**Kick-off: demonstration stand with four UV/IR flame detectors**

Our customer is a fire-safety start-up that needs its first detectors in the hands of plant engineers. They want a tabletop stand with four working detectors that visitors aim by hand and try with a test lamp. Volume is 25 stands a year.

What it has to do:
- Fit a 900 x 700 mm table at any head setting, cables included, and stay under 600 mm high. One person carries it, so 16 kg at most.
- Stand free, even with both heads of one side taken off.
- Let each head pan and tilt at least 40° each way and lock with hexagon keys. A locked aiming joint holds 6 N m. With all heads fitted, a 25 N knock on a head's front rim, from any direction, must not shift its aim.
- Let one person take a head off within two minutes to pass it round.
- Give each head an 80° cone of view in both bands, and a self-test that notices dirty windows.
- Run from 230 V on a standard IEC cord, at 15 W.
- Show supply, fault and fire for each head, with sound. A pulled cable counts as a fault. Visitors may connect their own controller to the 4 to 20 mA signals.

The stand is used indoors in safe areas. The heads must nevertheless be real field housings: IP66, M20 x 1.5 cable entries, and joints laid out to IEC 60079-1 (12.5 mm flame paths, 10 mm cemented paths). Certification can then follow without a new housing.

Aim for 3,800 euros a stand in parts and labour, and 6,000 euros for all tooling. A small metalworking shop with two fitters will build it. Its deburring barrel takes nothing longer than 300 mm.

---

**What a knock does to an aimed head**

I start with the head, because everything else carries it. Boards, two sensors and a flameproof wall lead to a barrel about 88 mm across and 144 mm long. I estimate its mass at 1.5 kg. It sits off to one side of its joint, so the far edge of its face is 166 mm from the first hinge. A 25 N knock there plus the head's own weight gives 25 x 0.166 + 14.7 x 0.092 = 5.5 N m. The 6 N m in the memo covers that.

**Two posts, and a way round the box**

Four heads in a row would each need a swing of 2 x 166 mm, or 1.33 m in all. The table is 900 mm wide. So I put two heads on each side, looking outward from a central frame.

A single post would have to resist twist by the friction of one end screw. A sideways knock 388 mm out makes 9.7 N m. Two posts 170 mm apart turn that into a pair of 57 N forces, so I take two. They are 350 mm long, which keeps the lowest head's rim 110 mm above the table at its worst tilt.

The supply box sits on the base and reaches 130 mm up, higher than that rim. Brackets fixed close to the posts would let the lower right head strike it. Stubs 80 mm long therefore carry a slotted side plate on each side, which puts the hinges 222 mm from the middle and clear of the box. The plates are 200 mm long, so brackets can be moved along them.

The whole frame is stock 6063 profile, 30 x 30 for the rails and 15 x 120 for the plates, sawn, drilled and black anodised. It needs no tooling, which the cost aim asks for. Screw heads hide in the slots, and a key reaches them through 6 mm holes. The beam and side plates go through the deburring barrel. The side rails are 400 mm long and don't fit, so their ends get a 0.2 mm chamfer on the mill. The posts and cross rails don't fit either, but other profiles cover their ends.

**Holding a head still**

A ball joint alone tilts only until its neck meets the socket, here on a cone of 20°. That is half of what is asked. So each bracket has a hinge with ±45° and then a ball that turns ±60° about its stud. Two brackets are mounted a quarter turn round, which swaps pan and tilt. One arm serves all four places because its wall plate has four holes on a 56 mm square.

The arm is sand cast in A356. Milled from solid, a part of about 0.22 kg would start as a 2.1 kg block. At 100 arms a year a die would never pay, while a pattern does. Its weakest section is where the tongue begins, 7.94 mm thick and about 16.5 mm high. A knock along the hinge axis plus the head's weight bends it with 5.9 N m: 5900 / (16.5 x 7.94² / 6) = 34 MPa. Sand-cast A356-T6 yields at about 165 MPa, so even a threefold peak at the sharp corner stays below.

The swivel is two milled jaws of 42CrMo4. Their ears straddle the tongue, and an M6 screw is both pivot and clamp. At 8 N m it pulls about 6.7 kN. With friction of 0.15 on two faces at a mean radius of 6.5 mm, that holds 13 N m. A 4 mm pin in a notch ends the hinge's travel. The ball has no such stop, so the cable's slack limits its turn.

Two M5 screws close the same jaws on the ball. At 4 N m each they give 8 kN together. The weak direction is rotation about the line of squeeze. A slightly small ball in a plain socket touches at the poles, where friction has no lever. I relieve each pole to 7 mm diameter, so the ball is gripped on a ring: 2 x 0.15 x 8000 x 0.0035 / 0.9 = 9.3 N m. The ring is also why jaws and stud are of tough steel. The stud's 7.5 mm neck sees 6000 / 41.4 = 145 MPa at the rated moment.

Each bracket hangs from a steel bar in one slot by two M5 screws. The worst place is the lowest slot, where the wall plate bears only 15 mm below the screws. About 10 N m then pulls with 670 N, or 335 N a screw, well below the 4 kN that 4 N m gives each.

**A housing that sees two bands**

The housing is a body with a front cup and a rear cover, all sand cast in A356 and machined at the joints. Each spigot is 19 mm long. Behind its O-ring groove 12.9 mm stay unbroken, which satisfies the 12.5 mm path. The M4 cover screws sit in three outside ribs, so no screw hole opens into the flameproof space.

Ordinary glass blocks both bands. The UV tube works at 185 to 260 nm and gets fused silica; the IR sensor at 4.4 µm gets sapphire. Rim and ledge together give every window 10 mm of cemented path.

For the self-test I could put lamps outside the windows, but they would need flameproof wiring of their own. Instead two lamps inside shine out through a small window. A bent stainless reflector throws their light back in through both sensor windows, so dirt on either one shows. The shade on the reflector's side breaks into the 80° view, which must still be put right.

Three round boards stand on unevenly placed brass spacers, so they fit one way only. A nylon carrier, printed because 100 a year don't justify a mould, holds the sensors and lamps at their heights.

**Mains, lights and cables**

The box is folded from 1 mm steel and cooled through slots. A bought 24 V, 50 W supply feeds four outputs, each fused at 0.3 A. With three heads running, its 2.2 A leaves 1.9 A to trip the fourth's fuse. Each head's cable ends in an M12 plug; a fifth socket brings out the 4 to 20 mA loops. Twelve light pipes show three states for each head. A healthy head holds a contact closed, so a pulled cable reads as a fault.

**Putting it together, and taking a head off**

The base comes first, then the box, beam, stubs and plates. Each plate goes on over screw heads that are already in place and slides 23 mm until its pin meets a stub. The heads are built and tested on the bench with their swivels closed round the balls. They are hung in opposite pairs. For service, a head comes away with its M6 hinge screw and its M12 plug. The boards' field plug is reached through the rear cover.

**Against the memo**

- Table: met for the heads, which span at most 776 mm. Depth is about 575 mm with the wall plates fully on the side plates and the cables as laid. To be tested for the cable loops, which move with the heads.
- Height: met, about 510 mm with a top head turned fully up.
- Mass: met on an estimate of 14.2 kg; to be weighed.
- Free standing: met. Cross rails of 500 mm put the side rails' outer edges 280 mm from the middle. With one side bare, the frame's 50 N and the box's 12.4 N hold 50 x 0.28 + 12.4 x 0.186 = 16.3 N m about that edge. The other two heads take at most 29.4 x 0.034 = 1 N m of it, and a 25 N sideways knock at full height takes 25 x 0.51 = 12.8 N m. Front and rear edges are only 200 mm away. There, with the left bare, frame, box and lower right head hold at least 50 x 0.2 + 12.4 x 0.193 + 14.7 x 0.166 = 14.8 N m. Cross rails of 400 mm would leave only about 10.7 N m for a sideways knock, and the stand could tip.
- Pan and tilt: met at the hinge, with ±45° between its stops. To be tested at the ball, where the cable must have slack for ±60°. Both lock with hexagon keys.
- Joint holding and knock: to be tested. The sums give 13 and 9.3 N m, but at a friction of 0.1 the ball is left with only 6.2 N m. A wider relief at its poles must raise that before release. The frame may also lean a little, since the ties of each side plate are only 30 mm apart in height; how much has to be worked out.
- Head removal: to be timed. Two heads have spare cable in a tied coil, which must be undone first.
- View: missed on one side. The openings pass 80°, but the reflector's 3.6 mm tongue shades part of each sensor's view. Before release the windows and their openings must grow until both tongues can stand outside the 80° cones and still throw enough lamp light on the sensors. How large they become, and how the face makes room for them, has to be worked out. The model still has the small windows and openings.
- Dirty-window test: to be tested.
- Mains power: the C14 inlet takes a standard IEC cord; the watts are to be measured. Four heads take 4 x 24 x 0.1 = 9.6 W, which leaves 5.4 W for losses and the box.
- Lights, sound, cable fault and loops: light pipes and sockets are drawn. The feeder board's lamps, sounder and fuses aren't in the model yet; they must be laid out, then tested.
- IP66: to be tested.
- IEC 60079-1: flame paths met at 12.9 mm, nothing certified. The cemented paths are exactly 10 mm, which leaves nothing for tolerances, so the windows must get thicker or their ledges wider. Three heads carry ordinary glands and the fourth a rubber bush; the M20 x 1.5 entries have eight threads for flameproof ones.
- Cost and tooling: not costed; both need quotes before release. Stock profile, one arm for four places, sand patterns and folded sheet serve both aims.

design.py (build123d, millimetres) builds the pieces and their assembly, and ends with product, the parts list, where each made piece names the folder of its shop programs. Its other words: bodies: what moves as one, the first standing still; joins: how the copies of a body hold; joints: a tree, each at 0 in the pose drawn; stops: copies that meet at the end of a range; cables: drawn only; order: each copy with the way it comes from, and how far; show: about six seconds of the product at work; yearly: how many are made in a year; spec: the ratings, loads, sizes and flows of such a product; drives: what moves each axis. Part 1 of 3:

FILE: design.py
"""Tabletop stand with four UV/IR flame detectors on hand-set swivel brackets."""

import collections
import functools
import math

from build123d import *


LOW = (Align.CENTER, Align.CENTER, Align.MIN)
HIGH = (Align.CENTER, Align.CENTER, Align.MAX)
SIDES = (-1, 1)
PITCH = {3: 0.5, 4: 0.7, 5: 0.8, 6: 1, 8: 1.25, 12: 1.5, 16: 1.5, 20: 1.5}
TAP_DRILL = {3: 2.5, 4: 3.3, 5: 4.2, 6: 5, 8: 6.8, 20: 18.5}
CLEARANCE = {3: 3.4, 4: 4.5, 5: 5.5, 6: 6.6}
DRILL_PAST = 2  # pitches of drilled hole under a blind thread
EDGE_BREAK = 0.2  # on cut edges that a hand meets
STOP_D, STOP_L, STOP_LEAD = 4, 16, 0.63  # stop pins of elbows and side plates, ISO 8734
STOP_PILOT, STOP_PRESS, STOP_IN = 3.9, 3.98, 5.5  # drill, reamer and depth of their press fit

# Frame
PROFILE = 30
PROFILE_CORNER = 2
SLOT_MOUTH, SLOT_LIP, SLOT_WIDE, SLOT_KNEE, SLOT_DEEP, SLOT_FLOOR = 8.2, 2.1, 16.6, 4.6, 9, 8  # slot 8 of the 30 series
SLOT_ROUND = 0.5
CORNER_VOID, CORNER_VOID_AT = 3.6, 11.6
SIDE_RAIL_L, CROSS_RAIL_L, POST_L, BEAM_L, STUB_L = 400, 500, 350, 210, 80
POST_Y = 85
END_THREAD = 22  # M8 in the profile's core
KEY_HOLE = 6  # lets a hexagon key reach a screw head inside a slot
NUT_L, NUT_T, NUT_END, NUT_BALL = 20, 5.6, 7, 4  # slot nut of the tie screws
TIE_L = 90
PLATE_T, PLATE_H, PLATE_L = 15, 120, 200
PLATE_VOID = 4
HEAD_WAY, PLATE_SLIDE = 15, 23  # a side plate goes on over the tie screws' heads, and slides so far to its stop pin
PLATE_STOP = (18, POST_Y - (PROFILE + STOP_D) / 2)  # meets the side of an upper stub
CAP_T, CAP_BARB = 3, 0.2
RAIL_X = (CROSS_RAIL_L + PROFILE) / 2
BEAM_Z = PROFILE + POST_L + PROFILE / 2
STUB_Z = (BEAM_Z, BEAM_Z - PROFILE)
PLATE_IN = PROFILE / 2 + STUB_L
PLATE_Z = BEAM_Z - PROFILE
OUTER_SLOTS = [(1.5 - k) * PROFILE for k in range(4)]
INNER_SLOTS = [(1 - k) * PROFILE for k in range(3)]
CONNECTOR_LEG, CONNECTOR_SCREW = 25, 14

# Arm: x out from the side plate, y along the elbow's axis; it curves toward -z
WALL_PLATE, WALL_T, WALL_HOLES, WALL_CORNER = 70, 10, 56, 4
WALL_SEAT, WALL_BORE = 5, 9.5
WALL_DRAFT = 1.5
BAR_L, BAR_W, BAR_T, BAR_NECK, BAR_RIB = 68, 13, 4, 7.8, 1.7  # slides in the side plate's slot
ELBOW_X, ELBOW_Z = 112, -46
ARM_PATH = ((4, 0), (61, -19), (112, -45))  # an arc through root, middle and tip
ARM_ROWS = ((0, 21, 20), (0.25, 19, 18.5), (0.5, 18, 18), (0.75, 17.5, 18), (1, 16.5, 18))  # place on the arc, height, width
ARM_ROUND, ARM_DRAFT, ARM_BLEND = 4.5, 3, 4
EYE_R, TONGUE_T, SHOULDER_R = 10, 7.94, 12
PIVOT_HOLE = 6.2
ELBOW_SWING = 45
STOP_R, STOP_ANGLE = 9, -45  # place of the elbow's stop pin

# Swivel jaws: origin on the elbow's axis
JAW_REAR, JAW_FRONT, JAW_TOP, JAW_BOTTOM, JAW_HALF = -5.5, 29, -10.5, -20, 17
JAW_GAP, FORK_GAP, FORK_W = 1, 8, 22
JAW_ROUND, JAW_INSIDE_R, EAR_LEAD = 2, 3.2, 0.4
BALL_X, BALL_Z, SOCKET_D = 12, -15, 16
POLE_D, POLE_DEEP = 7, 8.3  # relief that makes each socket grip on a ring
PINCH_SPAN = 24
STOP_FOOT = -FORK_GAP / 2 - STOP_IN
STOP_SLIP, STOP_DEEP = STOP_D + 0.1, STOP_FOOT + STOP_L + 0.5
PINCH_AT = [(BALL_X + s * PINCH_SPAN / 2, (JAW_TOP + JAW_BOTTOM) / 2) for s in SIDES]
STOP_AT = (STOP_R * math.cos(math.radians(STOP_ANGLE)), STOP_R * math.sin(math.radians(STOP_ANGLE)))

# Ball stud: origin on the collar's seat
BALL_D, BALL_RISE, BALL_FLAT = 15.94, 16, 7.3
NECK_D, NECK_R = 7.5, 1.25
COLLAR_D, COLLAR_T, COLLAR_AF = 13, 3.5, 11
STUD_L, RELIEF_D, RELIEF_W = 12, 6.3, 2.5

# Head: z along the line of sight, +y to the mounting boss, -x to the cable entries
REAR_Z, BODY_REAR, BODY_FRONT, LUG_Z, FACE_Z = -48, -38, 52, 62, 96
REAR_R, BODY_REAR_R, WAIST_R, BODY_FRONT_R, FACE_R = 41, 41.5, 44, 42.5, 41
RIB_CIRCLE, RIB_WAIST_R, RIB_R, LUG_R, RIB_BLEND = 46, 7.2, 6, 5.7, 3
RIB_SUNK = 0.2  # the ribs' blends run out just under the cone
EDGE_R, WAIST_BLEND = 2, 40
BOSS_D, BOSS_FOOT_D, BOSS_Y, PAD_D, PAD_Y = 28, 32, 51, 20, 54
BOSS_THREAD, BOSS_INSIDE = 14, 3  # a pad inside the wall keeps the hole blind
ENTRY_Y, ENTRY_X, ENTRY_D, ENTRY_FOOT_D, ENTRY_FOOT_X = 19.5, -49, 29, 35, -22
ENTRY_SEAT, ENTRY_BORE, ENTRY_DEEP = 14.5, 10, 28  # shoulder for a sealing bush
ENTRY_THREAD = ENTRY_SEAT - 1.5 * PITCH[20]  # M20 x 1.5, eight threads: takes a flameproof gland on site
SEAT_D, SEAT_L, LEAD_IN = 72, 20, 0.8
CORE_D, CORE_END_D = 68.5, 66.5
SPIGOT_D, SPIGOT_L, SPIGOT_BORE = 71.92, 19, 62  # flame path of cup and cover: over 12.5 unbroken behind the O-ring, IEC 60079-1
GROOVE_D, GROOVE_W, GROOVE_AT, CORD = 68.8, 2.8, 2.5, 2  # O-ring 68 x 2
COVER_THREAD, COVER_SEAT, COVER_BORE = 10, 5.8, 7.6  # M4 screws through the lugs
COVER_FLOOR = -41
PRY_D, PRY_IN, PRY_H = 10, 2.5, 1.5  # two notches for a screwdriver under the rear cover
EARTH_Y, EARTH_Z, EARTH_R, EARTH_THREAD = -28.5, -12, 5.5, 8  # earth lug inside the body
EARTH_TURN = 70  # its terminal lies along the wall, out of the field plug's way
LABEL_W, LABEL_H, LABEL_T = 57, 39, 0.5

# Face of the cup, on axes turned by OPTIC_TURN
OPTIC_TURN, OPTIC_Y = 140, -5
FLOOR_Z, RECESS_DEEP = 81, 3
LEAF_HALF, LEAF_TIP = 27, 1.6  # round tips
LEAVES = ((13, 4.5, 24.5), (1, -7.5, 2))  # x of the tips and of both crowns
UV_X, LAMP_X, IR_X = 15, -3.5, -21.5
STATUS_AT = (-2, OPTIC_Y - 12.5)
# Rim and ledge give each window a cemented path of 10 (IEC 60079-1); backing is the ring behind it, rear the hole in the retainer
Window = collections.namedtuple("Window", "at d thick clear backing rear")
WINDOWS = {
    "UV": Window((UV_X, OPTIC_Y), 22, 6, 14, 2, 17),
    "IR": Window((IR_X, OPTIC_Y), 16, 8, 12, 1.5, 12.6),
    "Lamp": Window((LAMP_X, OPTIC_Y), 10, 8, 6, 0, 7),
    "Status": Window(STATUS_AT, 10, 8, 6, 0, 7),
}
CEMENT, SEAL_T = 0.5, 1.6  # silicone round each window, and the O-ring behind it as squeezed
UV_SINK, IR_SINK = 18, 19
TAB_W, TAB_T, TAB_R, TAB_PLAY = 6, 0.5, 0.5, 0.2
TAB_VEE, TAB_WIDE = 2.2, (-8.2, 4.5)  # the V over the lamps, and the ends of the wide part, from LAMP_X
MIRROR_W, MIRROR_L, MIRROR_LEAN = 3.6, 4, 30  # the reflector's two tongues; the UV one lies across the rib between the leaves
MIRROR_KNEES = (IR_X + 7 - LAMP_X, UV_X - 9 - LAMP_X)
CHANNEL_W, CHANNEL_DEEP = 4, 2.5  # leads the test lamps' light under the reflector to both windows

# Inside the head
RETAINER_D, RETAINER_T = 60, 2
BOARD_D, BOARD_T, BOARD_HOLE = 60, 1.6, 3.2
SPACER_CIRCLE, SPACER_ANGLES, SPACER_THREAD = 25, (30, 150, 285), 5  # uneven, so that retainer and boards fit one way only
SHORT_SPACER, LONG_SPACER = 12, 25
RING_PLAY = 0.2
HOLDER_BORE, HOLDER_LEAD, NOSE_D, NOSE_H = 9, 0.8, 12, 1.3
FILTER_D, FILTER_T = 10.1, 0.5  # the filter's pocket
FILTER_SEAT = WINDOWS["IR"].backing + NOSE_H - FILTER_T
TUBE_D, TUBE_L, TUBE_LEADS = 13, 14.5, 7.62
CAN_D, CAN_H, CAN_RISE, CAN_LEADS = 8.2, 4.3, 11.5, 2.54  # TO-39
FLANGE_D, FLANGE_T, INDEX_R, INDEX_W, INDEX_TURN = 9.2, 0.5, 5.8, 0.8, 45  # its flange and index tab
BULB_D, BULB_L, BULB_LEADS, BULB_SPAN = 4, 9.5, 3, 4.2
IR_BULB_X, UV_BULB_X = (LAMP_X + s * BULB_SPAN / 2 for s in SIDES)
CARRIER_T, CARRIER_W, CARRIER_WALL, CARRIER_PLAY = 2, 6, 1, 0.2
TUBE_SHADE, BULB_SHADE, CAN_RIM = 15, SHORT_SPACER - 0.5, 1.5
PEG_X, PEG_D = (-12, 4.5), 2.4
LEAD_D, LEAD_HOLE = 0.6, 0.8
HEADER_PINS, HEADER_PITCH, HEADER_HOLE, SOCKET_H = 8, 2.54, 1, 8.5
SENSOR_LINK_Y, POWER_LINK_Y = 18, -16
SENSOR_Z = FLOOR_Z - RETAINER_T - SHORT_SPACER - BOARD_T
PROCESSOR_Z = SENSOR_Z - LONG_SPACER
POWER_Z = PROCESSOR_Z - BOARD_T - LONG_SPACER
FIELD_AT, FIELD_POLES, FIELD_PITCH, FIELD_HOLE = (9, 1), 8, 3.5, 1.2  # on the power board
FIELD_W, FIELD_H, FIELD_OFF, FIELD_DEEP, FIELD_PLUG_H = 7.25, 9.2, 0.6, 6.7, 9.4
LUG_T, LUG_L, WASHER_T = 0.8, 14, 0.5
GLAND_AF, GLAND_H, GLAND_THREAD, PLUG_H = 22, 20, 10, 3.5
BUSH_D, BUSH_L, BUSH_SQUEEZE = 18.4, 6, 0.9
PRESSURE_L, PRESSURE_BORE, PRESSURE_PIN, PRESSURE_SPAN = 8, 9, 2, 13.5
CABLE_D = 6

# Supply box: origin in the middle of its underside
BOX_AT = (94, 7, PROFILE)
BOX_NUTS, BOX_NUT_HOLE = [(0, t * POST_Y - BOX_AT[1]) for t in SIDES], 5.4  # for a screw up through each cross rail
BOX_W, BOX_L, BOX_H, SHEET, BEND_R, LIP = 100, 200, 100, 1, 1, 16
LIP_GAP, COVER_GAP, COVER_HOLE = 0.5, 0.3, 3.8
CLINCH_HOLE, LIP_SCREW = 4.2, 9
SIDE_SCREWS = ((-BOX_L / 2 + LIP_SCREW, 82), (-76, LIP_SCREW), (0, LIP_SCREW), (BOX_L / 2 - LIP_SCREW, 45))
TOP_SCREWS = [s * (BOX_L / 2 - LIP_SCREW) for s in SIDES]
END_VENTS, END_VENT_X, END_VENT_PITCH, END_VENT_W, END_VENT_L, END_VENT_Z = 8, -15, 7.2, 3.5, 42, 40
SIDE_VENTS, SIDE_VENT_Y, SIDE_VENT_PITCH, SIDE_VENT_W, SIDE_VENT_L, SIDE_VENT_Z = 10, 29, 5.4, 2, 18, (41, 79)
INLET_AT, INLET_CUT = (29, 28), (27.5, 20)  # IEC 60320 C14, snap-in
SELECTOR_AT, SELECTOR_CUT, SELECTOR_SPAN, SELECTOR_T = (29, 55), (11, 6), 22, 3
BOND_AT, EARTH_CLIP, LIVE_CLIP = (-39, 11), (4, 89), (12.5, 65)
FLOOR_CLIP, CLIP_LOOP, CLIP_T = (35.8, 54), (0, -8, 3.5), 2
STUD_HOLE, FLOOR_STUD, COVER_STUD = 4, (-25, -68), (25, 50)  # flush earth studs
BARE_D = 12  # left free of powder round each earth point
SWITCH_AT, SWITCH_CUT = (0, 18), (19.2, 13)
FUSE_AT, FUSE_HOLE = (28, 18), 12.3
OUTLET_X, OUTLET_Z, OUTLET_HOLE = (-28, 0, 28), (52, 80), 16.2  # M12 sockets, A-coded
HEAD_OUTLETS = [(OUTLET_X[i], OUTLET_Z[j]) for i, j in ((1, 0), (0, 0), (0, 1), (1, 1))]
LOOP_OUTLET = (OUTLET_X[2], OUTLET_Z[0])
OUTLETS = [*HEAD_OUTLETS, LOOP_OUTLET]
OUTLET_FACE, OUTLET_TAIL, OUTLET_PIN_HOLE, OUTLET_PLUG_IN, OUTLET_PLUG_L = 10, 12, 1, 8.5, 55
PIPE_D, PIPE_PITCH = 3, 7  # light pipes: a column for each head, with a green, a yellow and a red lamp
PIPES = [(OUTLET_X[2] + (1.5 - column) * PIPE_PITCH, OUTLET_Z[1] + (1 - row) * PIPE_PITCH) for column in range(4) for row in range(3)]
RECEPTACLE_L, RECEPTACLE_GRIP, RECEPTACLE_CORE = 19, 8.5, 7  # its length, the room for a tab, and where the core ends
UNIT_Y, UNIT_L, UNIT_W, UNIT_H, UNIT_HOLES, UNIT_STEP, UNIT_PITCH = -4, 99, 82, 30, (62, 55), 17, 9.5
UNIT_SCREW_IN, UNIT_STRIP_X, UNIT_STRIP_H, UNIT_LINK_X = 2, -14.25, 17, 22
UNIT_THREAD, UNIT_WASHERS = 3, 2 * WASHER_T
FEEDER_Z, FEEDER_W, FEEDER_L = 66, 86, 56  # upright behind the far wall
FEEDER_IN = (-14, FEEDER_Z)
PLUG_AT, PLUG_LEAN, PLUG_L = (52, -126, 19.4), (-20, -6, 0), 62

# The four brackets: side, y, slot from the top, quarter turn; then elbow, roll and turn of the ball as set
MOUNTS = {
    "lower right": (1, -65, 2, 0, 6, -5, -7),
    "upper right": (1, 58, 0, 90, 31, -14, 0),
    "front left": (-1, -56, 3, 90, -17, -14, 5),
    "rear left": (-1, 44, 0, 0, 3, -10, 26),
}


def tapped(d, deep):
    """A blind tapped hole, down from the current locations."""
    Cylinder(d / 2, deep, align=HIGH, mode=Mode.SUBTRACT)
    Cylinder(TAP_DRILL[d] / 2, deep + DRILL_PAST * PITCH[d], align=HIGH, mode=Mode.SUBTRACT)


def polar(r, degrees):
    return r * math.cos(math.radians(degrees)), r * math.sin(math.radians(degrees))


RIBS = [polar(RIB_CIRCLE, 120 * k) for k in range(3)]
SPACERS = [polar(SPACER_CIRCLE, angle) for angle in SPACER_ANGLES]
FLIPPED_SPACERS = [(-x, y) for x, y in SPACERS]
OPTIC = Location((0, 0, 0), (0, 0, OPTIC_TURN))


# ---------------------------------------------------------------- frame


def slot_outline(opened=True):
    """A T-slot under a face that lies on y = 0; a closed one is a void behind the skin."""
    half = [(SLOT_WIDE / 2, -SLOT_LIP), (SLOT_WIDE / 2, -SLOT_KNEE), (SLOT_FLOOR / 2, -SLOT_DEEP)]
    if opened:
        half = [(SLOT_MOUTH / 2, 1), (SLOT_MOUTH / 2, -SLOT_LIP), *half]
    with BuildSketch() as slot:
        Polygon(*[(-x, y) for x, y in half], *half[::-1], align=None)
        fillet(slot.vertices().filter_by(lambda v: v.Y < 0), SLOT_ROUND)
    return slot.sketch


@functools.cache
def rail_section():
    """30 x 30 with two opposite slots, which open toward +y and -y."""
    with BuildSketch() as section:
        RectangleRounded(PROFILE, PROFILE, PROFILE_CORNER)
        for turn in range(0, 360, 90):
            add(Rot(0, 0, turn) * Pos(0, PROFILE / 2) * slot_outline(turn % 180 == 0), mode=Mode.SUBTRACT)
        with GridLocations(2 * CORNER_VOID_AT, 2 * CORNER_VOID_AT, 2, 2):
            Circle(CORNER_VOID / 2, mode=Mode.SUBTRACT)
        Circle(TAP_DRILL[8] / 2, mode=Mode.SUBTRACT)
    return section.sketch


@functools.cache
def plate_section():
    """15 x 120 with four slots toward +y and three toward -y."""
    with BuildSketch() as section:
        RectangleRounded(PLATE_H, PLATE_T, 1)
        for x in OUTER_SLOTS:
            add(Pos(x, PLATE_T / 2) * slot_outline(), mode=Mode.SUBTRACT)
        for x in INNER_SLOTS:
            add(Pos(x, -PLATE_T / 2) * Rot(0, 0, 180) * slot_outline(), mode=Mode.SUBTRACT)
        with Locations(*[(s * (PLATE_H / 2 - PLATE_VOID), -PLATE_VOID / 2) for s in SIDES]):
            SlotOverall(1.8 * PLATE_VOID, PLATE_VOID, rotation=90, mode=Mode.SUBTRACT)
    return section.sketch


def rail(length, key_holes=(), tapped_ends=False):
    with BuildPart() as bar:
        extrude(rail_section(), amount=length / 2, both=True)
        for z in key_holes:
            with Locations(Plane((0, 0, z), z_dir=(0, 1, 0))):
                Hole(KEY_HOLE / 2)
        if tapped_ends:
            with Locations(*[Plane((0, 0, s * length / 2), z_dir=(0, 0, s)) for s in SIDES]):
                Cylinder(8 / 2, END_THREAD, align=HIGH, mode=Mode.SUBTRACT)
    return bar.part


def make_side_rail():
    with BuildPart() as bar:
        add(rail(SIDE_RAIL_L, key_holes=(-POST_Y, POST_Y)))
        ends = bar.edges().group_by(Axis.Z)
        chamfer(ends[0] + ends[-1], EDGE_BREAK)
    return bar.part


def make_cross_rail():
    with BuildPart() as bar:
        add(rail(CROSS_RAIL_L, key_holes=(0,), tapped_ends=True))
        with Locations(*[Plane((0, 0, s * BOX_AT[0]), z_dir=(0, 1, 0)) for s in SIDES]):
            Hole(CLEARANCE[4] / 2)  # for the supply box, whichever way the rail lies
    return bar.part


def make_post():
    return rail(POST_L, tapped_ends=True)


def make_stub():
    return rail(STUB_L)


def make_beam():
    with BuildPart() as beam:
        add(rail(BEAM_L, key_holes=(-POST_Y, POST_Y)))
        with Locations(*[Plane((s * PROFILE / 2, 0, t * POST_Y), z_dir=(s, 0, 0)) for s in SIDES for t in SIDES]):
            Hole(CLEARANCE[6] / 2, SLOT_KNEE)  # lets the tie screws reach slot nuts in the closed voids
    return beam.part


def make_side_plate():
    with BuildPart() as plate:
        extrude(plate_section(), amount=PLATE_L / 2, both=True)
        with Locations(*[Plane((x, 0, s * POST_Y), z_dir=(0, 1, 0)) for x in INNER_SLOTS[:2] for s in SIDES]):
            Hole(KEY_HOLE / 2)
        with Locations(*[Plane((x, -PLATE_T / 2, PLATE_SLIDE - POST_Y), z_dir=(0, -1, 0)) for x in INNER_SLOTS[:2]]):
            Hole(HEAD_WAY / 2, SLOT_KNEE)
        with Locations(Plane((PLATE_STOP[0], -PLATE_T / 2, PLATE_STOP[1]), z_dir=(0, -1, 0))):
            Hole(STOP_PRESS / 2, PLATE_T - SLOT_KNEE)
    return plate.part


# ---------------------------------------------------------------- bracket


def arm_section(height, width):
    """A rounded section with draft both ways from the parting; x is its height."""
    lean = width / 2 * math.tan(math.radians(ARM_DRAFT))
    h, w = height / 2, width / 2
    with BuildSketch() as section:
        Polygon((h, 0), (h - lean, w), (lean - h, w), (-h, 0), (lean - h, -w), (h - lean, -w), align=None)
        fillet(section.vertices().filter_by(lambda v: abs(v.Y) > 1), ARM_ROUND)
    return section.sketch


@functools.cache
def arm_casting():
    """Wall plate, curved arm and eye as they leave the sand, parted on y = 0."""
    path = Edge.make_three_point_arc(*[(x, 0, z) for x, z in ARM_PATH])
    lean = WALL_PLATE / 2 * math.tan(math.radians(WALL_DRAFT))
    half = WALL_PLATE / 2
    with BuildPart() as arm:
        with BuildSketch(Plane.YZ) as outline:
            Polygon((0, -half - lean), (half, -half), (half, half), (0, half + lean), (-half, half), (-half, -half), align=None)
            fillet(outline.vertices().filter_by(lambda v: abs(v.X) > 1), WALL_CORNER)
        extrude(amount=WALL_T + lean)
        with BuildSketch():
            Polygon((0, -half), (WALL_T - lean, -half), (WALL_T, 0), (WALL_T - lean, half), (0, half), align=None)
        extrude(amount=WALL_PLATE, both=True, mode=Mode.INTERSECT)
        planes = [Plane(path @ t, x_dir=Vector(0, 1, 0).cross(path % t), z_dir=path % t) for t, _, _ in ARM_ROWS]
        loft([plane * arm_section(height, width) for plane, (_, height, width) in zip(planes, ARM_ROWS)])
        fillet([e for e in arm.edges() if abs((e @ 0.5).X - WALL_T) < 0.5 and e.bounding_box().diagonal < 25 and abs((e @ 0.5).Z) < 15 and abs((e @ 0.5).Y) < 15], ARM_BLEND)
        with BuildSketch(Plane.XZ):
            with Locations((ELBOW_X, ELBOW_Z)):
                Circle(EYE_R)
        extrude(amount=TONGUE_T / 2 + 2, both=True, taper=ARM_DRAFT)
    return arm.part


def make_arm():
    with BuildPart() as arm:
        add(arm_casting())
        with Locations(Plane.YZ.offset(WALL_SEAT)):
            with GridLocations(WALL_HOLES, WALL_HOLES, 2, 2):
                Hole(CLEARANCE[5] / 2, WALL_T)
                Cylinder(WALL_BORE / 2, WALL_T, align=LOW, mode=Mode.SUBTRACT)
        with Locations(*[Plane((ELBOW_X, s * TONGUE_T / 2, ELBOW_Z), z_dir=(0, s, 0)) for s in SIDES]):
            Cylinder(SHOULDER_R, WALL_T, align=LOW, mode=Mode.SUBTRACT)  # the tongue's friction faces
        with BuildSketch(Plane((ELBOW_X, 0, ELBOW_Z), x_dir=(1, 0, 0), z_dir=(0, -1, 0))):
            Circle(PIVOT_HOLE / 2)
            SlotArc(Edge.make_circle(STOP_R, start_angle=STOP_ANGLE - ELBOW_SWING, end_angle=STOP_ANGLE + ELBOW_SWING), STOP_SLIP)
        extrude(amount=TONGUE_T, both=True, mode=Mode.SUBTRACT)
    return arm.part


def make_slot_bar():
    """Its shoulders, on z = 0, bear under the slot's lips."""
    with BuildPart() as bar:
        Box(BAR_L, BAR_W, BAR_T, align=HIGH)
        Box(BAR_L, BAR_NECK, BAR_RIB, align=LOW)
        with GridLocations(WALL_HOLES, 0, 2, 1):
            Hole(5 / 2)
    return bar.part


@functools.cache
def jaw_outline():
    with BuildSketch() as outline:
        Circle(EYE_R)
        Polygon((JAW_REAR, JAW_BOTTOM), (JAW_FRONT, JAW_BOTTOM), (JAW_FRONT, JAW_TOP), (EYE_R, JAW_TOP), (EYE_R, 0), (JAW_REAR, 0), align=None)
        fillet(outline.vertices().filter_by(lambda v: v.Y < JAW_BOTTOM + 1 or v.X > JAW_FRONT - 1), JAW_ROUND)
        fillet(outline.vertices().filter_by(lambda v: JAW_TOP - 0.1 < v.Y < -1 and v.X < EYE_R + 1), JAW_INSIDE_R)
    return outline.sketch


def jaw(side):
    """Half of the swivel block, on that side of z = 0: an ear on the arm's tongue and half a ball socket."""
    with BuildPart() as half:
        with BuildSketch(Plane.XY.offset(side * JAW_GAP / 2)):
            add(jaw_outline())
        extrude(amount=side * (JAW_HALF - JAW_GAP / 2))
        with Locations((BALL_X, JAW_TOP, 0)):
            Box(4 * JAW_FRONT, JAW_FRONT, FORK_GAP, align=(Align.CENTER, Align.MIN, Align.CENTER), mode=Mode.SUBTRACT)
        with Locations((BALL_X, JAW_TOP, side * (FORK_W + JAW_HALF) / 2)):
            Box(4 * JAW_FRONT, JAW_FRONT, JAW_HALF, align=(Align.CENTER, Align.MIN, Align.CENTER), mode=Mode.SUBTRACT)
        with Locations((BALL_X, BALL_Z, 0)):
            Sphere(SOCKET_D / 2, mode=Mode.SUBTRACT)
            Cylinder(POLE_D / 2, 2 * POLE_DEEP, mode=Mode.SUBTRACT)
        with BuildSketch(Plane.XZ):  # leads the tongue into the fork
            corners = ((EYE_R - EAR_LEAD, FORK_GAP / 2), (EYE_R + EAR_LEAD, FORK_GAP / 2), (EYE_R + EAR_LEAD, FORK_GAP / 2 + 2 * EAR_LEAD))
            Polygon(*[(r, side * z) for r, z in corners], align=None)
        revolve(axis=Axis.Z, revolution_arc=180, mode=Mode.SUBTRACT)
    return half.part


def make_clamp_jaw():
    with BuildPart() as part:
        add(jaw(1))
        Hole(PIVOT_HOLE / 2)
        with Locations(*PINCH_AT):
            Hole(CLEARANCE[5] / 2)
        with Locations(STOP_AT):
            Cylinder(STOP_SLIP / 2, STOP_DEEP, align=LOW, mode=Mode.SUBTRACT)
    return part.part


def make_tapped_jaw():
    with BuildPart() as part:
        add(jaw(-1))
        Hole(6 / 2)
        with Locations(*PINCH_AT):
            Hole(5 / 2)
        with Locations(STOP_AT):
            Cylinder(STOP_PILOT / 2, -STOP_FOOT, align=HIGH, mode=Mode.SUBTRACT)
            Cylinder(STOP_PRESS / 2, -STOP_FOOT - 0.5, align=HIGH, mode=Mode.SUBTRACT)
    return part.part


def make_ball_stud():
    r = BALL_D / 2
    neck_z = BALL_RISE - math.sqrt(r**2 - (NECK_D / 2) ** 2)
    with BuildPart() as stud:
        with BuildSketch(Plane.XZ) as half:
            with BuildLine():
                Polyline((0, BALL_RISE + BALL_FLAT), (0, -STUD_L), (3, -STUD_L), (4, 1 - STUD_L), (4, -RELIEF_W), (RELIEF_D / 2, -RELIEF_W), (RELIEF_D / 2, 0),
                         (COLLAR_D / 2, 0), (COLLAR_D / 2, COLLAR_T), (NECK_D / 2, COLLAR_T), (NECK_D / 2, neck_z))
                crown = ThreePointArc((NECK_D / 2, neck_z), (r, BALL_RISE), (math.sqrt(r**2 - BALL_FLAT**2), BALL_RISE + BALL_FLAT))
                Line(crown @ 1, (0, BALL_RISE + BALL_FLAT))
            make_face()
            fillet(half.vertices().filter_by(lambda v: abs(v.X - NECK_D / 2) < 0.01), NECK_R)
        revolve(axis=Axis.Z)
        with Locations(*[(s * (COLLAR_AF + COLLAR_D) / 2, 0, 0) for s in SIDES]):
            Box(COLLAR_D, COLLAR_D, COLLAR_T, align=LOW, mode=Mode.SUBTRACT)  # spanner flats
    return stud.part


# ---------------------------------------------------------------- head


def ribbed(r, rib_r):
    """The housing's section: a round with three screw ribs."""
    with BuildSketch() as section:
        Circle(r)
        with PolarLocations(RIB_CIRCLE, 3):
            Circle(rib_r)
        fillet(section.vertices().filter_by(lambda v: abs(math.hypot(v.X, v.Y) - r) < 0.01), RIB_BLEND)
    return section.sketch


def boss(foot_d, top_d, length):
    with BuildPart() as cone:
        Cone(foot_d / 2, top_d / 2, length, align=LOW)
        fillet(cone.edges().sort_by(Axis.Z)[-1], 1)
    return cone.part


@functools.cache
def body_outside():
    """The barrel with its ribs and bosses, parted on z = 0."""
    rows = ((BODY_REAR, BODY_REAR_R, RIB_R), (0, WAIST_R, RIB_WAIST_R), (BODY_FRONT, BODY_FRONT_R, RIB_R))
    on_top = Plane((0, SEAT_D / 2, 0), x_dir=(1, 0, 0), z_dir=(0, 1, 0))
    with BuildPart() as body:
        with BuildSketch(Plane.XZ) as half:
            Polygon((0, BODY_REAR), *[(r, z) for z, r, _ in rows], (0, BODY_FRONT), align=None)
            fillet(half.vertices().sort_by(Axis.X)[-1], WAIST_BLEND)
        revolve(axis=Axis.Z)
        with Locations(on_top):
            add(boss(BOSS_FOOT_D, BOSS_D, BOSS_Y - SEAT_D / 2))
        with Locations(*[Plane((ENTRY_FOOT_X, s * ENTRY_Y, 0), x_dir=(0, 1, 0), z_dir=(-1, 0, 0)) for s in SIDES]):
            add(boss(ENTRY_FOOT_D, ENTRY_D, ENTRY_FOOT_X - ENTRY_X))
        fillet(body.edges().filter_by(GeomType.BSPLINE), RIB_BLEND)
        with Locations(on_top):
            add(boss(PAD_D + 4, PAD_D, PAD_Y - SEAT_D / 2))
        loft([Pos(0, 0, z) * ribbed(r - RIB_SUNK, rib) for z, r, rib in rows], ruled=True)
    return body.part


@functools.cache
def body_room():
    """What the core leaves hollow."""
    with BuildPart() as room:
        with BuildSketch(Plane.XZ):
            Polygon((0, BODY_REAR), (CORE_END_D / 2, BODY_REAR), (CORE_D / 2, 0), (CORE_END_D / 2, BODY_FRONT), (0, BODY_FRONT), align=None)
        revolve(axis=Axis.Z)
        with BuildSketch(Plane.XY.offset(EARTH_Z)) as lug:
            Circle(WAIST_R)
            Circle(CORE_D / 2 + RIB_SUNK, mode=Mode.SUBTRACT)
            with Locations((0, EARTH_Y - 0.8 * EARTH_R)):
                SlotCenterToCenter(1.6 * EARTH_R, 2 * EARTH_R, rotation=90)
            fillet(lug.vertices().filter_by(lambda v: v.Y < EARTH_Y - 1), RIB_BLEND)
        extrude(amount=-EARTH_Z, mode=Mode.SUBTRACT)
        with Locations(Plane((0, CORE_D / 2 + 1, 0), z_dir=(0, -1, 0))):
            add(boss(PAD_D, PAD_D / 2, BOSS_INSIDE + 1), mode=Mode.SUBTRACT)
    return room.part


def make_body():
    with BuildPart() as body:
        add(body_outside())
        add(body_room(), mode=Mode.SUBTRACT)
        for z, way in ((BODY_FRONT, 1), (BODY_REAR, -1)):
            with Locations(Plane((0, 0, z), z_dir=(0, 0, way))):
                CounterSinkHole(SEAT_D / 2, SEAT_D / 2 + LEAD_IN, SEAT_L, 90)
            with Locations(*[Plane((x, y, z), z_dir=(0, 0, way)) for x, y in RIBS]):
                tapped(4, COVER_THREAD)
        with Locations(*[(0, s * (BODY_REAR_R - PRY_IN + PRY_D / 2), BODY_REAR) for s in SIDES]):
            Cylinder(PRY_D / 2, PRY_H, align=LOW, mode=Mode.SUBTRACT)
        with Locations(Plane((0, EARTH_Y, EARTH_Z), z_dir=(0, 0, -1))):
            tapped(4, EARTH_THREAD)
        with Locations(Plane((0, PAD_Y, 0), z_dir=(0, 1, 0))):
            tapped(8, BOSS_THREAD)
        with Locations(*[Plane((ENTRY_X, s * ENTRY_Y, 0), z_dir=(-1, 0, 0)) for s in SIDES]):
            Cylinder(20 / 2, ENTRY_THREAD, align=HIGH, mode=Mode.SUBTRACT)
            Cylinder(TAP_DRILL[20] / 2, ENTRY_SEAT, align=HIGH, mode=Mode.SUBTRACT)
            Cylinder(ENTRY_BORE / 2, ENTRY_DEEP, align=HIGH, mode=Mode.SUBTRACT)
    return body.part


def make_pressure_ring():
    """Screwed into an entry with a pin spanner, it squeezes the bush round the cable."""
    with BuildPart() as ring:
        Cylinder(20 / 2, PRESSURE_L, align=LOW)
        chamfer(ring.edges().sort_by(Axis.Z)[0], 1)
        Hole(PRESSURE_BORE / 2)
        with GridLocations(PRESSURE_SPAN, 0, 2, 1):
            Hole(PRESSURE_PIN / 2)
    return ring.part


def spigot():
    """Stands on z = 0, with its O-ring groove and lead-in."""
    r, groove = SPIGOT_D / 2, GROOVE_D / 2
    with BuildPart() as ring:
        with BuildSketch(Plane.XZ):
            Polygon((0, 0), (r, 0), (r, GROOVE_AT), (groove, GROOVE_AT), (groove, GROOVE_AT + GROOVE_W), (r, GROOVE_AT + GROOVE_W),
                    (r, SPIGOT_L - LEAD_IN), (r - LEAD_IN, SPIGOT_L), (0, SPIGOT_L), align=None)
        revolve(axis=Axis.Z)
    return ring.part


@functools.cache
def cup_outside():
    with BuildPart() as cup:
        with BuildSketch(Plane.XZ) as half:
            Polygon((0, BODY_FRONT), (BODY_FRONT_R, BODY_FRONT), (FACE_R, FACE_Z), (0, FACE_Z), align=None)
            fillet(half.vertices().filter_by(lambda v: v.X > 1 and v.Y > LUG_Z), EDGE_R)
        revolve(axis=Axis.Z)
        lug_top_r = BODY_FRONT_R + (FACE_R - BODY_FRONT_R) * (LUG_Z - BODY_FRONT) / (FACE_Z - BODY_FRONT)
        loft([Pos(0, 0, BODY_FRONT) * ribbed(BODY_FRONT_R - RIB_SUNK, RIB_R), Pos(0, 0, LUG_Z) * ribbed(lug_top_r - RIB_SUNK, LUG_R)], ruled=True)
    return cup.part


def leaf(tip_x, left, right):
    with BuildSketch() as shape:
        with BuildLine():
            for crown in (left, right):
                ThreePointArc((tip_x, OPTIC_Y - LEAF_HALF), (crown, OPTIC_Y), (tip_x, OPTIC_Y + LEAF_HALF))
        make_face()
        fillet(shape.vertices(), LEAF_TIP)
    return shape.sketch


def seat_d(window):
    return window.d + 2 * CEMENT


def glass_z(window):
    return FLOOR_Z + window.backing + SEAL_T


def make_front_cup():
    with BuildPart() as cup:
        add(cup_outside())
        with Locations(Plane((0, 0, BODY_FRONT), z_dir=(0, 0, -1))):
            add(spigot())
        with Locations((0, 0, FLOOR_Z)):
            Cylinder(SPIGOT_BORE / 2, FLOOR_Z, align=HIGH, mode=Mode.SUBTRACT)
        with Locations(*[(x, y, BODY_FRONT + COVER_SEAT) for x, y in RIBS]):
            Hole(CLEARANCE[4] / 2, COVER_SEAT)
            Cylinder(COVER_BORE / 2, FACE_Z, align=LOW, mode=Mode.SUBTRACT)
        with BuildSketch(Plane(OPTIC).offset(FACE_Z)):
            for tip_x, left, right in LEAVES:
                add(leaf(tip_x, left, right))
        extrude(amount=-RECESS_DEEP, mode=Mode.SUBTRACT)
        with Locations(OPTIC):
            for window in WINDOWS.values():
                with Locations((*window.at, FLOOR_Z)):
                    Cylinder(seat_d(window) / 2, glass_z(window) + window.thick - FLOOR_Z, align=LOW, mode=Mode.SUBTRACT)
                    Cylinder(window.clear / 2, FACE_Z - FLOOR_Z, align=LOW, mode=Mode.SUBTRACT)
            for name, sink, z in (("UV", UV_SINK, FACE_Z - RECESS_DEEP), ("IR", IR_SINK, FACE_Z)):
                clear = WINDOWS[name].clear
                with Locations((*WINDOWS[name].at, z)):
                    Cone(clear / 2, sink / 2, (sink - clear) / 2, align=HIGH, mode=Mode.SUBTRACT)
            with Locations(((LAMP_X + IR_X) / 2, OPTIC_Y, FACE_Z)):
                Box(LAMP_X - IR_X, TAB_W + TAB_PLAY, TAB_T, align=HIGH, mode=Mode.SUBTRACT)
            with Locations(((UV_X + IR_X) / 2, OPTIC_Y, FACE_Z)):
                Box(UV_X - IR_X, CHANNEL_W, CHANNEL_DEEP, align=HIGH, mode=Mode.SUBTRACT)
            with Locations(*[Plane((x, y, FLOOR_Z), z_dir=(0, 0, -1)) for x, y in SPACERS]):
                tapped(3, SPACER_THREAD)
    return cup.part


@functools.cache
def cover_outside():
    with BuildPart() as cover:
        loft([Pos(0, 0, REAR_Z) * ribbed(REAR_R, LUG_R), Pos(0, 0, BODY_REAR) * ribbed(BODY_REAR_R, RIB_R)], ruled=True)
        fillet(cover.faces().sort_by(Axis.Z)[0].edges(), EDGE_R / 2)
    return cover.part


def make_rear_cover():
    with BuildPart() as cover:
        add(cover_outside())
        with Locations((0, 0, BODY_REAR)):
            add(spigot())
        with Locations((0, 0, COVER_FLOOR)):
            Cylinder(SPIGOT_BORE / 2, 2 * SPIGOT_L, align=LOW, mode=Mode.SUBTRACT)
        with Locations(*[(x, y, BODY_REAR - COVER_SEAT) for x, y in RIBS]):
            Hole(CLEARANCE[4] / 2, COVER_SEAT)
            Cylinder(COVER_BORE / 2, SPIGOT_L, align=HIGH, mode=Mode.SUBTRACT)
    return cover.part


def make_rating_plate():
    with BuildPart() as plate:
        with BuildSketch():
            RectangleRounded(LABEL_W, LABEL_H, 2)
        extrude(amount=LABEL_T)
    return plate.part


def reflector_line():
    """The middle of the reflector's sheet, from its IR end to its UV end, as x and z."""
    z, (reach, drop), (left, right) = -TAB_T / 2, polar(MIRROR_L, MIRROR_LEAN), MIRROR_KNEES
    return [(left - reach, z - drop), (left, z), (-TAB_VEE, z), (0, z - TAB_VEE), (TAB_VEE, z), (right, z), (right + reach, z - drop)]


def make_reflector():
    """Its V sends each test lamp's light along the channel, and a tongue at each end throws it down through that sensor's window."""
    with BuildPart() as tab:
        with BuildSketch(Plane.XZ):
            with BuildLine():
                FilletPolyline(*reflector_line(), radius=TAB_R + TAB_T / 2)
            trace(line_width=TAB_T)
        extrude(amount=TAB_W / 2, both=True)
        with BuildSketch():
            Rectangle(2 * (UV_X - IR_X), MIRROR_W)
            with Locations((sum(TAB_WIDE) / 2, 0)):
                Rectangle(TAB_WIDE[1] - TAB_WIDE[0], TAB_W)
        extrude(amount=RECESS_DEEP, both=True, mode=Mode.INTERSECT)
    return tab.part


def make_window_retainer():
    with BuildPart() as plate:
        with BuildSketch():
            Circle(RETAINER_D / 2)
            for window in WINDOWS.values():
                with Locations(window.at):
                    Circle(window.rear / 2, mode=Mode.SUBTRACT)
            with Locations(*SPACERS):
                Circle(CLEARANCE[3] / 2, mode=Mode.SUBTRACT)
        extrude(amount=RETAINER_T)
    return plate.part


def make_window_ring():
    """Stands on the retainer and presses the UV window's O-ring."""
    window = WINDOWS["UV"]
    with BuildPart() as ring:
        Cylinder((seat_d(window) - RING_PLAY) / 2, window.backing, align=LOW)
        Hole(window.rear / 2)
    return ring.part


def make_filter_holder():
    """Stands on the retainer, presses the IR window's O-ring and shades the sensor, whose flange and tab stay behind it. The filter lies flush in its nose."""
    window = WINDOWS["IR"]
    with BuildPart() as holder:
        Cylinder((seat_d(window) - RING_PLAY) / 2, window.backing, align=LOW)
        Cylinder(NOSE_D / 2, window.backing + NOSE_H, align=LOW)
        with Locations(Plane.XY.reverse()):
            CounterSinkHole(HOLDER_BORE / 2, HOLDER_BORE / 2 + HOLDER_LEAD, FILTER_SEAT, 90)
        with Locations((0, 0, FILTER_SEAT)):
            Cylinder(FILTER_D / 2, FILTER_T, align=LOW, mode=Mode.SUBTRACT)
    return holder.part


def make_sensor_carrier():
    """Pegged to the sensor board, it holds tube, lamps and can upright at their heights, and keeps the lamps' light off the sensors."""
    tube, bulb, flange = (d + 2 * CARRIER_PLAY for d in (TUBE_D, BULB_D, FLANGE_D))
    with BuildPart() as carrier:
        with Locations(((UV_X + IR_X) / 2, 0)):
            Box(UV_X - IR_X, CARRIER_W, CARRIER_T, align=LOW)
        with Locations(*[(x, 0) for x in PEG_X]):
            Cylinder(PEG_D / 2, BOARD_T, align=HIGH)
        with Locations((UV_X, 0)):
            Cylinder(tube / 2 + CARRIER_WALL, TUBE_SHADE, align=LOW)
            with Locations((0, 0, TUBE_SHADE)):
                CounterBoreHole(TUBE_LEADS / 2 + CARRIER_WALL, tube / 2, TUBE_SHADE - CARRIER_T)
        with Locations((IR_X, 0)):
            Cylinder(flange / 2 + CARRIER_WALL, CAN_RISE + CAN_RIM, align=LOW)
            with Locations((0, 0, CAN_RISE + CAN_RIM)):
                CounterBoreHole(CAN_LEADS + CARRIER_WALL, flange / 2, CAN_RIM)
            with Locations(Location((0, 0, CAN_RISE), (0, 0, INDEX_TURN))):
                Box(FLANGE_D, INDEX_W + 2 * CARRIER_PLAY, CAN_RIM, align=(Align.MIN, Align.CENTER, Align.MIN), mode=Mode.SUBTRACT)
        with BuildSketch(Plane((LAMP_X, 0, 0))):
            SlotCenterToCenter(BULB_SPAN, bulb + 2 * CARRIER_WALL)
        extrude(amount=BULB_SHADE)
        with BuildSketch(Plane((LAMP_X, 0, CARRIER_T))):
            SlotCenterToCenter(BULB_SPAN, bulb)
        extrude(amount=BULB_SHADE, mode=Mode.SUBTRACT)
        with BuildSketch():
            with Locations((IR_BULB_X, 0), (UV_BULB_X, 0)):
                SlotOverall(bulb - CARRIER_PLAY, 2 * LEAD_HOLE, rotation=90)
        extrude(amount=CARRIER_T, mode=Mode.SUBTRACT)
    return carrier.part


TUBE_PINS = [(s * TUBE_LEADS / 2, 0) for s in SIDES]
CAN_PINS = [polar(CAN_LEADS, 90 * k) for k in (1, 2, 3)]
BULB_PINS = [(0, s * BULB_LEADS / 2) for s in SIDES]
HEADER_X = [(k - (HEADER_PINS - 1) / 2) * HEADER_PITCH for k in range(HEADER_PINS)]
FIELD_Y = [(k - (FIELD_POLES - 1) / 2) * FIELD_PITCH for k in range(FIELD_POLES)]
PEG_HOLE = PEG_D + 2 * CARRIER_PLAY


def round_board(spacers, links, holes=()):
    with BuildPart() as board:
        with BuildSketch():
            Circle(BOARD_D / 2)
            for d, places in ((BOARD_HOLE, spacers), (HEADER_HOLE, [(x, y) for y in links for x in HEADER_X]), *holes):
                with Locations(*places):
                    Circle(d / 2, mode=Mode.SUBTRACT)
        extrude(amount=BOARD_T)
    return board.part


def make_sensor_board():
    leaded = ((UV_X, TUBE_PINS), (IR_X, CAN_PINS), (IR_BULB_X, BULB_PINS), (UV_BULB_X, BULB_PINS))
    leads = [(at + x, OPTIC_Y + y) for at, pins in leaded for x, y in pins]
    return round_board(SPACERS, [SENSOR_LINK_Y], [(LEAD_HOLE, leads), (PEG_HOLE, [(x, OPTIC_Y) for x in PEG_X])])


def make_processor_board():
    return round_board(FLIPPED_SPACERS, [SENSOR_LINK_Y, POWER_LINK_Y])


def make_power_board():
    return round_board(FLIPPED_SPACERS, [POWER_LINK_Y], [(FIELD_HOLE, [(FIELD_AT[0], FIELD_AT[1] + y) for y in FIELD_Y])])


# ---------------------------------------------------------------- supply box

CHASSIS_X, CHASSIS_Y, CHASSIS_Z = BOX_W / 2 - SHEET - COVER_GAP, BOX_L / 2, BOX_H - SHEET
BEND_OUT = BEND_R + SHEET
FLOOR_LIP_Y = CHASSIS_Y - BEND_OUT - LIP_GAP
WALL_LIP_Z = (LIP + LIP_GAP, CHASSIS_Z - BEND_OUT - LIP_GAP)
TOP_LIP_X = CHASSIS_X - BEND_OUT - LIP_GAP
UNIT_SCREWS = [(s * UNIT_HOLES[0] / 2, UNIT_Y + t * UNIT_HOLES[1] / 2) for s in SIDES for t in SIDES]
OUTLET_PINS = [*[polar(2.75, 270 + 360 / 7 * k) for k in range(-3, 4)], (0, 0)]


def folded(*points):
    """The section of a sheet whose outside runs counter-clockwise through the points, folded at each."""
    with BuildSketch() as section:
        with BuildLine():
            FilletPolyline(*points, radius=BEND_OUT)
            offset(amount=SHEET, side=Side.LEFT)
        make_face()
    return section.sketch


def near_wall_holes():
    with BuildSketch() as holes:
        with Locations((END_VENT_X, END_VENT_Z)):
            with GridLocations(END_VENT_PITCH, 0, END_VENTS, 1):
                SlotOverall(END_VENT_L, END_VENT_W, rotation=90)
        with Locations(INLET_AT):
            Rectangle(*INLET_CUT)
        with Locations(SELECTOR_AT):
            Rectangle(*SELECTOR_CUT)
            with GridLocations(SELECTOR_SPAN, 0, 2, 1):
                Circle(CLEARANCE[3] / 2)
        with Locations(EARTH_CLIP, LIVE_CLIP):
            Circle(CLEARANCE[3] / 2)
        with Locations(BOND_AT):
            Circle(CLEARANCE[4] / 2)
    return holes.sketch


def far_wall_holes():
    with BuildSketch() as holes:
        with Locations(SWITCH_AT):
            Rectangle(*SWITCH_CUT)
        with Locations(FUSE_AT):
            Circle(FUSE_HOLE / 2)
        with Locations(*OUTLETS):
            Circle(OUTLET_HOLE / 2)
        with Locations(*PIPES):
            Circle(PIPE_D / 2)
    return holes.sketch


def floor_holes():
    with BuildSketch() as holes:
        with Locations(*UNIT_SCREWS, FLOOR_CLIP):
            Circle(CLEARANCE[3] / 2)
        with Locations(*BOX_NUTS):
            Circle(BOX_NUT_HOLE / 2)
        with Locations(FLOOR_STUD):
            Circle(STUD_HOLE / 2)
    return holes.sketch


def top_holes():
    with BuildSketch() as holes:
        with Locations(*[(0, y) for y in TOP_SCREWS]):
            Circle(COVER_HOLE / 2)
        with Locations(COVER_STUD):
            Circle(STUD_HOLE / 2)
    return holes.sketch


def side_holes():
    with BuildSketch() as holes:
        with Locations(*[(SIDE_VENT_Y, z) for z in SIDE_VENT_Z]):
            with GridLocations(SIDE_VENT_PITCH, 0, SIDE_VENTS, 1):
                SlotOverall(SIDE_VENT_L, SIDE_VENT_W, rotation=90)
        with Locations(*SIDE_SCREWS):
            Circle(COVER_HOLE / 2)
    return holes.sketch


def vent_edges(wall, length):
    """The rims of a wall's upright slots of that length."""
    return [edge for slot in wall.inner_wires() if abs(slot.bounding_box().size.Z - length) < 0.1 for edge in slot.edges()]


def make_chassis():
    x, y, z = CHASSIS_X, CHASSIS_Y, CHASSIS_Z
    with BuildPart() as chassis:
        extrude(Plane.YZ * folded((LIP - y, z), (-y, z), (-y, 0), (y, 0), (y, z), (y - LIP, z)), amount=TOP_LIP_X, both=True)
        extrude(Plane.XZ * folded((-x, LIP), (-x, 0), (x, 0), (x, LIP)), amount=FLOOR_LIP_Y, both=True)
        for s in SIDES:
            lips = folded((s * x, s * (y - LIP)), (s * x, s * y), (-s * x, s * y), (-s * x, s * (y - LIP)))
            extrude(Plane.XY.offset(WALL_LIP_Z[0]) * lips, amount=WALL_LIP_Z[1] - WALL_LIP_Z[0], dir=(0, 0, 1))
        extrude(Plane.XZ.offset(y) * near_wall_holes(), amount=SHEET, both=True, mode=Mode.SUBTRACT)
        front = chassis.faces().group_by(Axis.Y)[0].sort_by(SortBy.AREA)[-1]
        chamfer(vent_edges(front, END_VENT_L), EDGE_BREAK)
        extrude(Plane.XZ.offset(-y) * far_wall_holes(), amount=SHEET, both=True, mode=Mode.SUBTRACT)
        extrude(floor_holes(), amount=SHEET, both=True, mode=Mode.SUBTRACT)
        with Locations(Plane.YZ):
            with Locations(*SIDE_SCREWS):
                Hole(CLINCH_HOLE / 2)
        with Locations(*[(0, at, z) for at in TOP_SCREWS]):
            Hole(CLINCH_HOLE / 2, 2 * SHEET)
    return chassis.part


def make_box_cover():
    x = BOX_W / 2
    with BuildPart() as cover:
        extrude(Plane.XZ * folded((x, 0), (x, BOX_H), (-x, BOX_H), (-x, 0)), amount=BOX_L / 2, both=True)
        rims = [*cover.faces().filter_by(Axis.Y), *cover.faces().group_by(Axis.Z)[0]]
        chamfer(ShapeList(rims).edges(), EDGE_BREAK)
        extrude(Plane.YZ * side_holes(), amount=BOX_W, both=True, mode=Mode.SUBTRACT)
        walls = cover.faces().sort_by(Axis.X)
        chamfer(vent_edges(walls[0], SIDE_VENT_L) + vent_edges(walls[-1], SIDE_VENT_L), EDGE_BREAK)
        extrude(Pos(0, 0, BOX_H) * top_holes(), amount=-SHEET, mode=Mode.SUBTRACT)
    return cover.part


def on_feeder(x, z):
    """A place of the far wall, on the board behind it."""
    return -x, z - FEEDER_Z


def make_feeder_board():
    """Hangs on the far wall by its five sockets."""
    with BuildPart() as board:
        with BuildSketch():
            Rectangle(FEEDER_W, FEEDER_L)
            with Locations(*[on_feeder(*at) for at in OUTLETS]):
                with Locations(*OUTLET_PINS):
                    Circle(OUTLET_PIN_HOLE / 2, mode=Mode.SUBTRACT)
        extrude(amount=BOARD_T)
    return board.part


# ---------------------------------------------------------------- bought parts

BUTTON_HEADS = {5: (9.5, 2.75, 3), 6: (10.5, 3.3, 4), 8: (14, 4.4, 5)}  # ISO 7380: across, high, key
CAP_HEADS = {4: (7, 4, 3), 5: (8.5, 5, 4)}  # ISO 4762
PAN_HEADS = {3: (5.6, 2.4), 4: (8, 3.1)}  # ISO 7045
NUTS = {3: (5.5, 2.4), 4: (7, 3.2), 12: (18, 6), 16: (19, 3)}  # across flats, high

def shank(d, length):
    with BuildPart() as pin:
        Cylinder(d / 2, length, align=HIGH)
        chamfer(pin.edges().sort_by(Axis.Z)[0], min(0.12 * d, 0.6))
    return pin.part


def hexagon(across_flats):
    with BuildSketch() as shape:
        RegularPolygon(across_flats / 2, 6, major_radius=False)
    return shape.sketch


def domed(across, high, rim, top):
    with BuildPart() as head:
        with BuildSketch(Plane.XZ):
            with BuildLine():
                Polyline((top / 2, high), (0, high), (0, 0), (across / 2, 0), (across / 2, rim))
                RadiusArc((across / 2, rim), (top / 2, high), -0.6 * across)
            make_face()
        revolve(axis=Axis.Z)
    return head.part


def make_button_screw(d, length):
    across, high, key = BUTTON_HEADS[d]
    with BuildPart() as screw:
        add([domed(across, high, 0.15 * high, 1.2 * key), shank(d, length)])
        extrude(Pos(0, 0, high) * hexagon(key), amount=-0.6 * high, mode=Mode.SUBTRACT)
    return screw.part


def make_tie_screw():
    """ISO 7380-2, M6 x 90: its flange bears on both lips of a slot."""
    with BuildPart() as screw:
        add(make_button_screw(6, TIE_L))
        Cylinder(13.6 / 2, 1.2, align=LOW)
    return screw.part


def make_cap_screw(d, length):
    across, high, key = CAP_HEADS[d]
    with BuildPart() as screw:
        Cylinder(across / 2, high, align=LOW)
        chamfer(screw.edges().sort_by(Axis.Z)[-1], 0.08 * d)
        add(shank(d, length))
        extrude(Pos(0, 0, high) * hexagon(key), amount=-0.55 * high, mode=Mode.SUBTRACT)
    return screw.part


def make_pan_screw(d, length):
    across, high = PAN_HEADS[d]
    with BuildPart() as screw:
        add([domed(across, high, 0.45 * high, 0.55 * across), shank(d, length)])
        with Locations(*[Location((0, 0, high), (0, 0, turn)) for turn in (0, 90)]):
            Box(0.5 * across, 0.2 * d, 0.6 * high, align=HIGH, mode=Mode.SUBTRACT)
    return screw.part


def make_set_screw():
    with BuildPart() as screw:
        add(shank(6, 8))
        extrude(hexagon(3), amount=-3, mode=Mode.SUBTRACT)
    return screw.part


def make_nut(d):
    across, high = NUTS[d]
    with BuildPart() as nut:
        extrude(hexagon(across), amount=high)
        Hole(d / 2)
    return nut.part


def make_stop_pin():
    with BuildPart() as pin:
        with Locations((0, 0, STOP_LEAD)):
            Cylinder(STOP_D / 2, STOP_L - STOP_LEAD, align=LOW)
        fillet(pin.edges().sort_by(Axis.Z)[-1], 0.08 * STOP_D)
        Cone(STOP_D / 2 - STOP_LEAD * math.tan(math.radians(15)), STOP_D / 2, STOP_LEAD, align=LOW)
    return pin.part


def make_slot_nut():
    """Its top bears under the lips, and a sprung ball on the slot's floor keeps it where it is pushed."""
    with BuildPart() as nut:
        with BuildSketch(Plane.YZ.offset(-NUT_END)):
            Polygon((-8, 0), (-8, -2.3), (-5, -NUT_T), (5, -NUT_T), (8, -2.3), (8, 0), align=None)
            fillet(vertices(), SLOT_ROUND)
        extrude(amount=NUT_L)
        with Locations((NUT_L / 2 - NUT_BALL / 2, 0, SLOT_LIP - SLOT_DEEP + NUT_BALL / 2)):
            Sphere(NUT_BALL / 2)
        Hole(6 / 2)
    return nut.part


def make_corner_connector():
    """An angle that lies inside two slots; the profiles' faces are x = 0 and z = 0."""
    with BuildPart() as angle:
        for leg, start in ((Plane((0, 0, 0), x_dir=(0, 1, 0), z_dir=(1, 0, 0)), 0.2), (Plane((0, 0, 0), x_dir=(0, -1, 0), z_dir=(0, 0, -1)), 0)):
            with BuildSketch(leg.offset(start)):
                Polygon((-3.9, 0.3), (3.9, 0.3), (3.9, SLOT_LIP), (6.5, SLOT_LIP), (6.5, 5), (5, 6.3), (-5, 6.3), (-6.5, 5), (-6.5, SLOT_LIP), (-3.9, SLOT_LIP), align=None)
            extrude(amount=CONNECTOR_LEG - start)
        with BuildSketch(Plane.XZ):
            Polygon((-6.3, 0), (-0.3, 0), (-0.3, 0.3), (0.2, 0.3), (0.2, 6.3), (-6.3, 6.3), align=None)
        extrude(amount=3.9, both=True)
        with Locations(Plane((CONNECTOR_SCREW, 0, 0), z_dir=(0, 0, 1)), Plane((0, 0, -CONNECTOR_SCREW), z_dir=(1, 0, 0))):
            Hole(6 / 2, SLOT_DEEP)
    return angle.part


def make_end_cap():
    with BuildPart() as cap:
        with BuildSketch():
            RectangleRounded(PROFILE, PROFILE, PROFILE_CORNER)
        extrude(amount=CAP_T)
        chamfer(cap.faces().sort_by(Axis.Z)[-1].edges(), 0.6)
        add(shank(TAP_DRILL[8] - 0.6, 9))
        with Locations(*[(0, 0, -z) for z in (3, 5.5, 8)]):
            Cone(TAP_DRILL[8] / 2 - 0.4, TAP_DRILL[8] / 2 + CAP_BARB, 1.5, align=LOW)  # barbs
        with Locations(*[(s * CORNER_VOID_AT, s * CORNER_VOID_AT) for s in SIDES]):
            add(shank(CORNER_VOID - 0.4, 4))
    return cap.part


def make_o_ring(middle_d):
    with BuildPart() as ring:
        Torus(middle_d / 2, CORD / 2)
    return ring.part


def make_disc(d, thick):
    with BuildPart() as disc:
        Cylinder(d / 2, thick, align=LOW)
    return disc.part


def make_spacer(length):
    with BuildPart() as spacer:
        extrude(hexagon(5.5), amount=length)
        add(shank(3, 6))
        with Locations((0, 0, length)):
            Hole(3 / 2, 7)
    return spacer.part


def make_bulb(d, length, crown, pins):
    """A glass tube or lamp that stands on the carrier's floor."""
    with BuildPart() as bulb:
        with Locations((0, 0, CARRIER_T)):
            Cylinder(d / 2, length, align=LOW)
            fillet(bulb.edges().sort_by(Axis.Z)[-1], crown)
            with Locations(*pins):
                Cylinder(LEAD_D / 2, CARRIER_T + 3, align=HIGH)
    return bulb.part


def make_ir_sensor():
    with BuildPart() as can:
        with Locations(Location((0, 0, CAN_RISE), (0, 0, INDEX_TURN))):
            Cylinder(FLANGE_D / 2, FLANGE_T, align=LOW)
            Box(INDEX_R, INDEX_W, FLANGE_T, align=(Align.MIN, Align.CENTER, Align.MIN))
            Cylinder(CAN_D / 2, CAN_H, align=LOW)
        with Locations(*[(x, y, CAN_RISE) for x, y in CAN_PINS]):
            Cylinder(LEAD_D / 2, CAN_RISE + 3, align=HIGH)
    return can.part


def make_field_header():
    length = FIELD_POLES * FIELD_PITCH
    with BuildPart() as header:
        with Locations((-FIELD_OFF, 0)):
            Box(FIELD_W, length + 1.4, FIELD_H, align=LOW)
            with Locations((0, 0, FIELD_H)):
                Box(FIELD_W - 1.6, length, FIELD_DEEP, align=HIGH, mode=Mode.SUBTRACT)
        with Locations(*[(0, y, -3.4) for y in FIELD_Y]):
            Box(0.8, 0.8, 3.4 + FIELD_H - 1, align=LOW)
    return header.part


def make_field_plug():
    """Wired outside the head: the cores go in from behind, the screws from the side. Its origin is the header's mouth."""
    length = FIELD_POLES * FIELD_PITCH
    with BuildPart() as plug:
        with Locations((-FIELD_OFF, 0)):
            Box(FIELD_W - 1.8, length - 0.2, FIELD_DEEP, align=HIGH)
            Box(11, length, FIELD_PLUG_H, align=LOW)
        with Locations(*[(0, y) for y in FIELD_Y]):
            Box(0.74, 0.8, FIELD_DEEP, align=HIGH, mode=Mode.SUBTRACT)  # its contacts grip the pins
            with Locations((0, 0, FIELD_PLUG_H)):
                Box(2.8, 2.4, 6, align=HIGH, mode=Mode.SUBTRACT)
        with Locations(*[Plane((-FIELD_OFF - 11 / 2, y, FIELD_PLUG_H / 2), z_dir=(-1, 0, 0)) for y in FIELD_Y]):
            Hole(2.8 / 2, 2)
    return plug.part


def make_board_socket():
    with BuildPart() as socket:
        Box(HEADER_PINS * HEADER_PITCH, HEADER_PITCH, SOCKET_H, align=LOW)
        with Locations(*[(x, 0, 0) for x in HEADER_X]):
            Box(0.64, 0.64, 3, align=HIGH)
            with Locations((0, 0, SOCKET_H)):
                Box(0.64, 0.64, 6.5, align=HIGH, mode=Mode.SUBTRACT)
    return socket.part
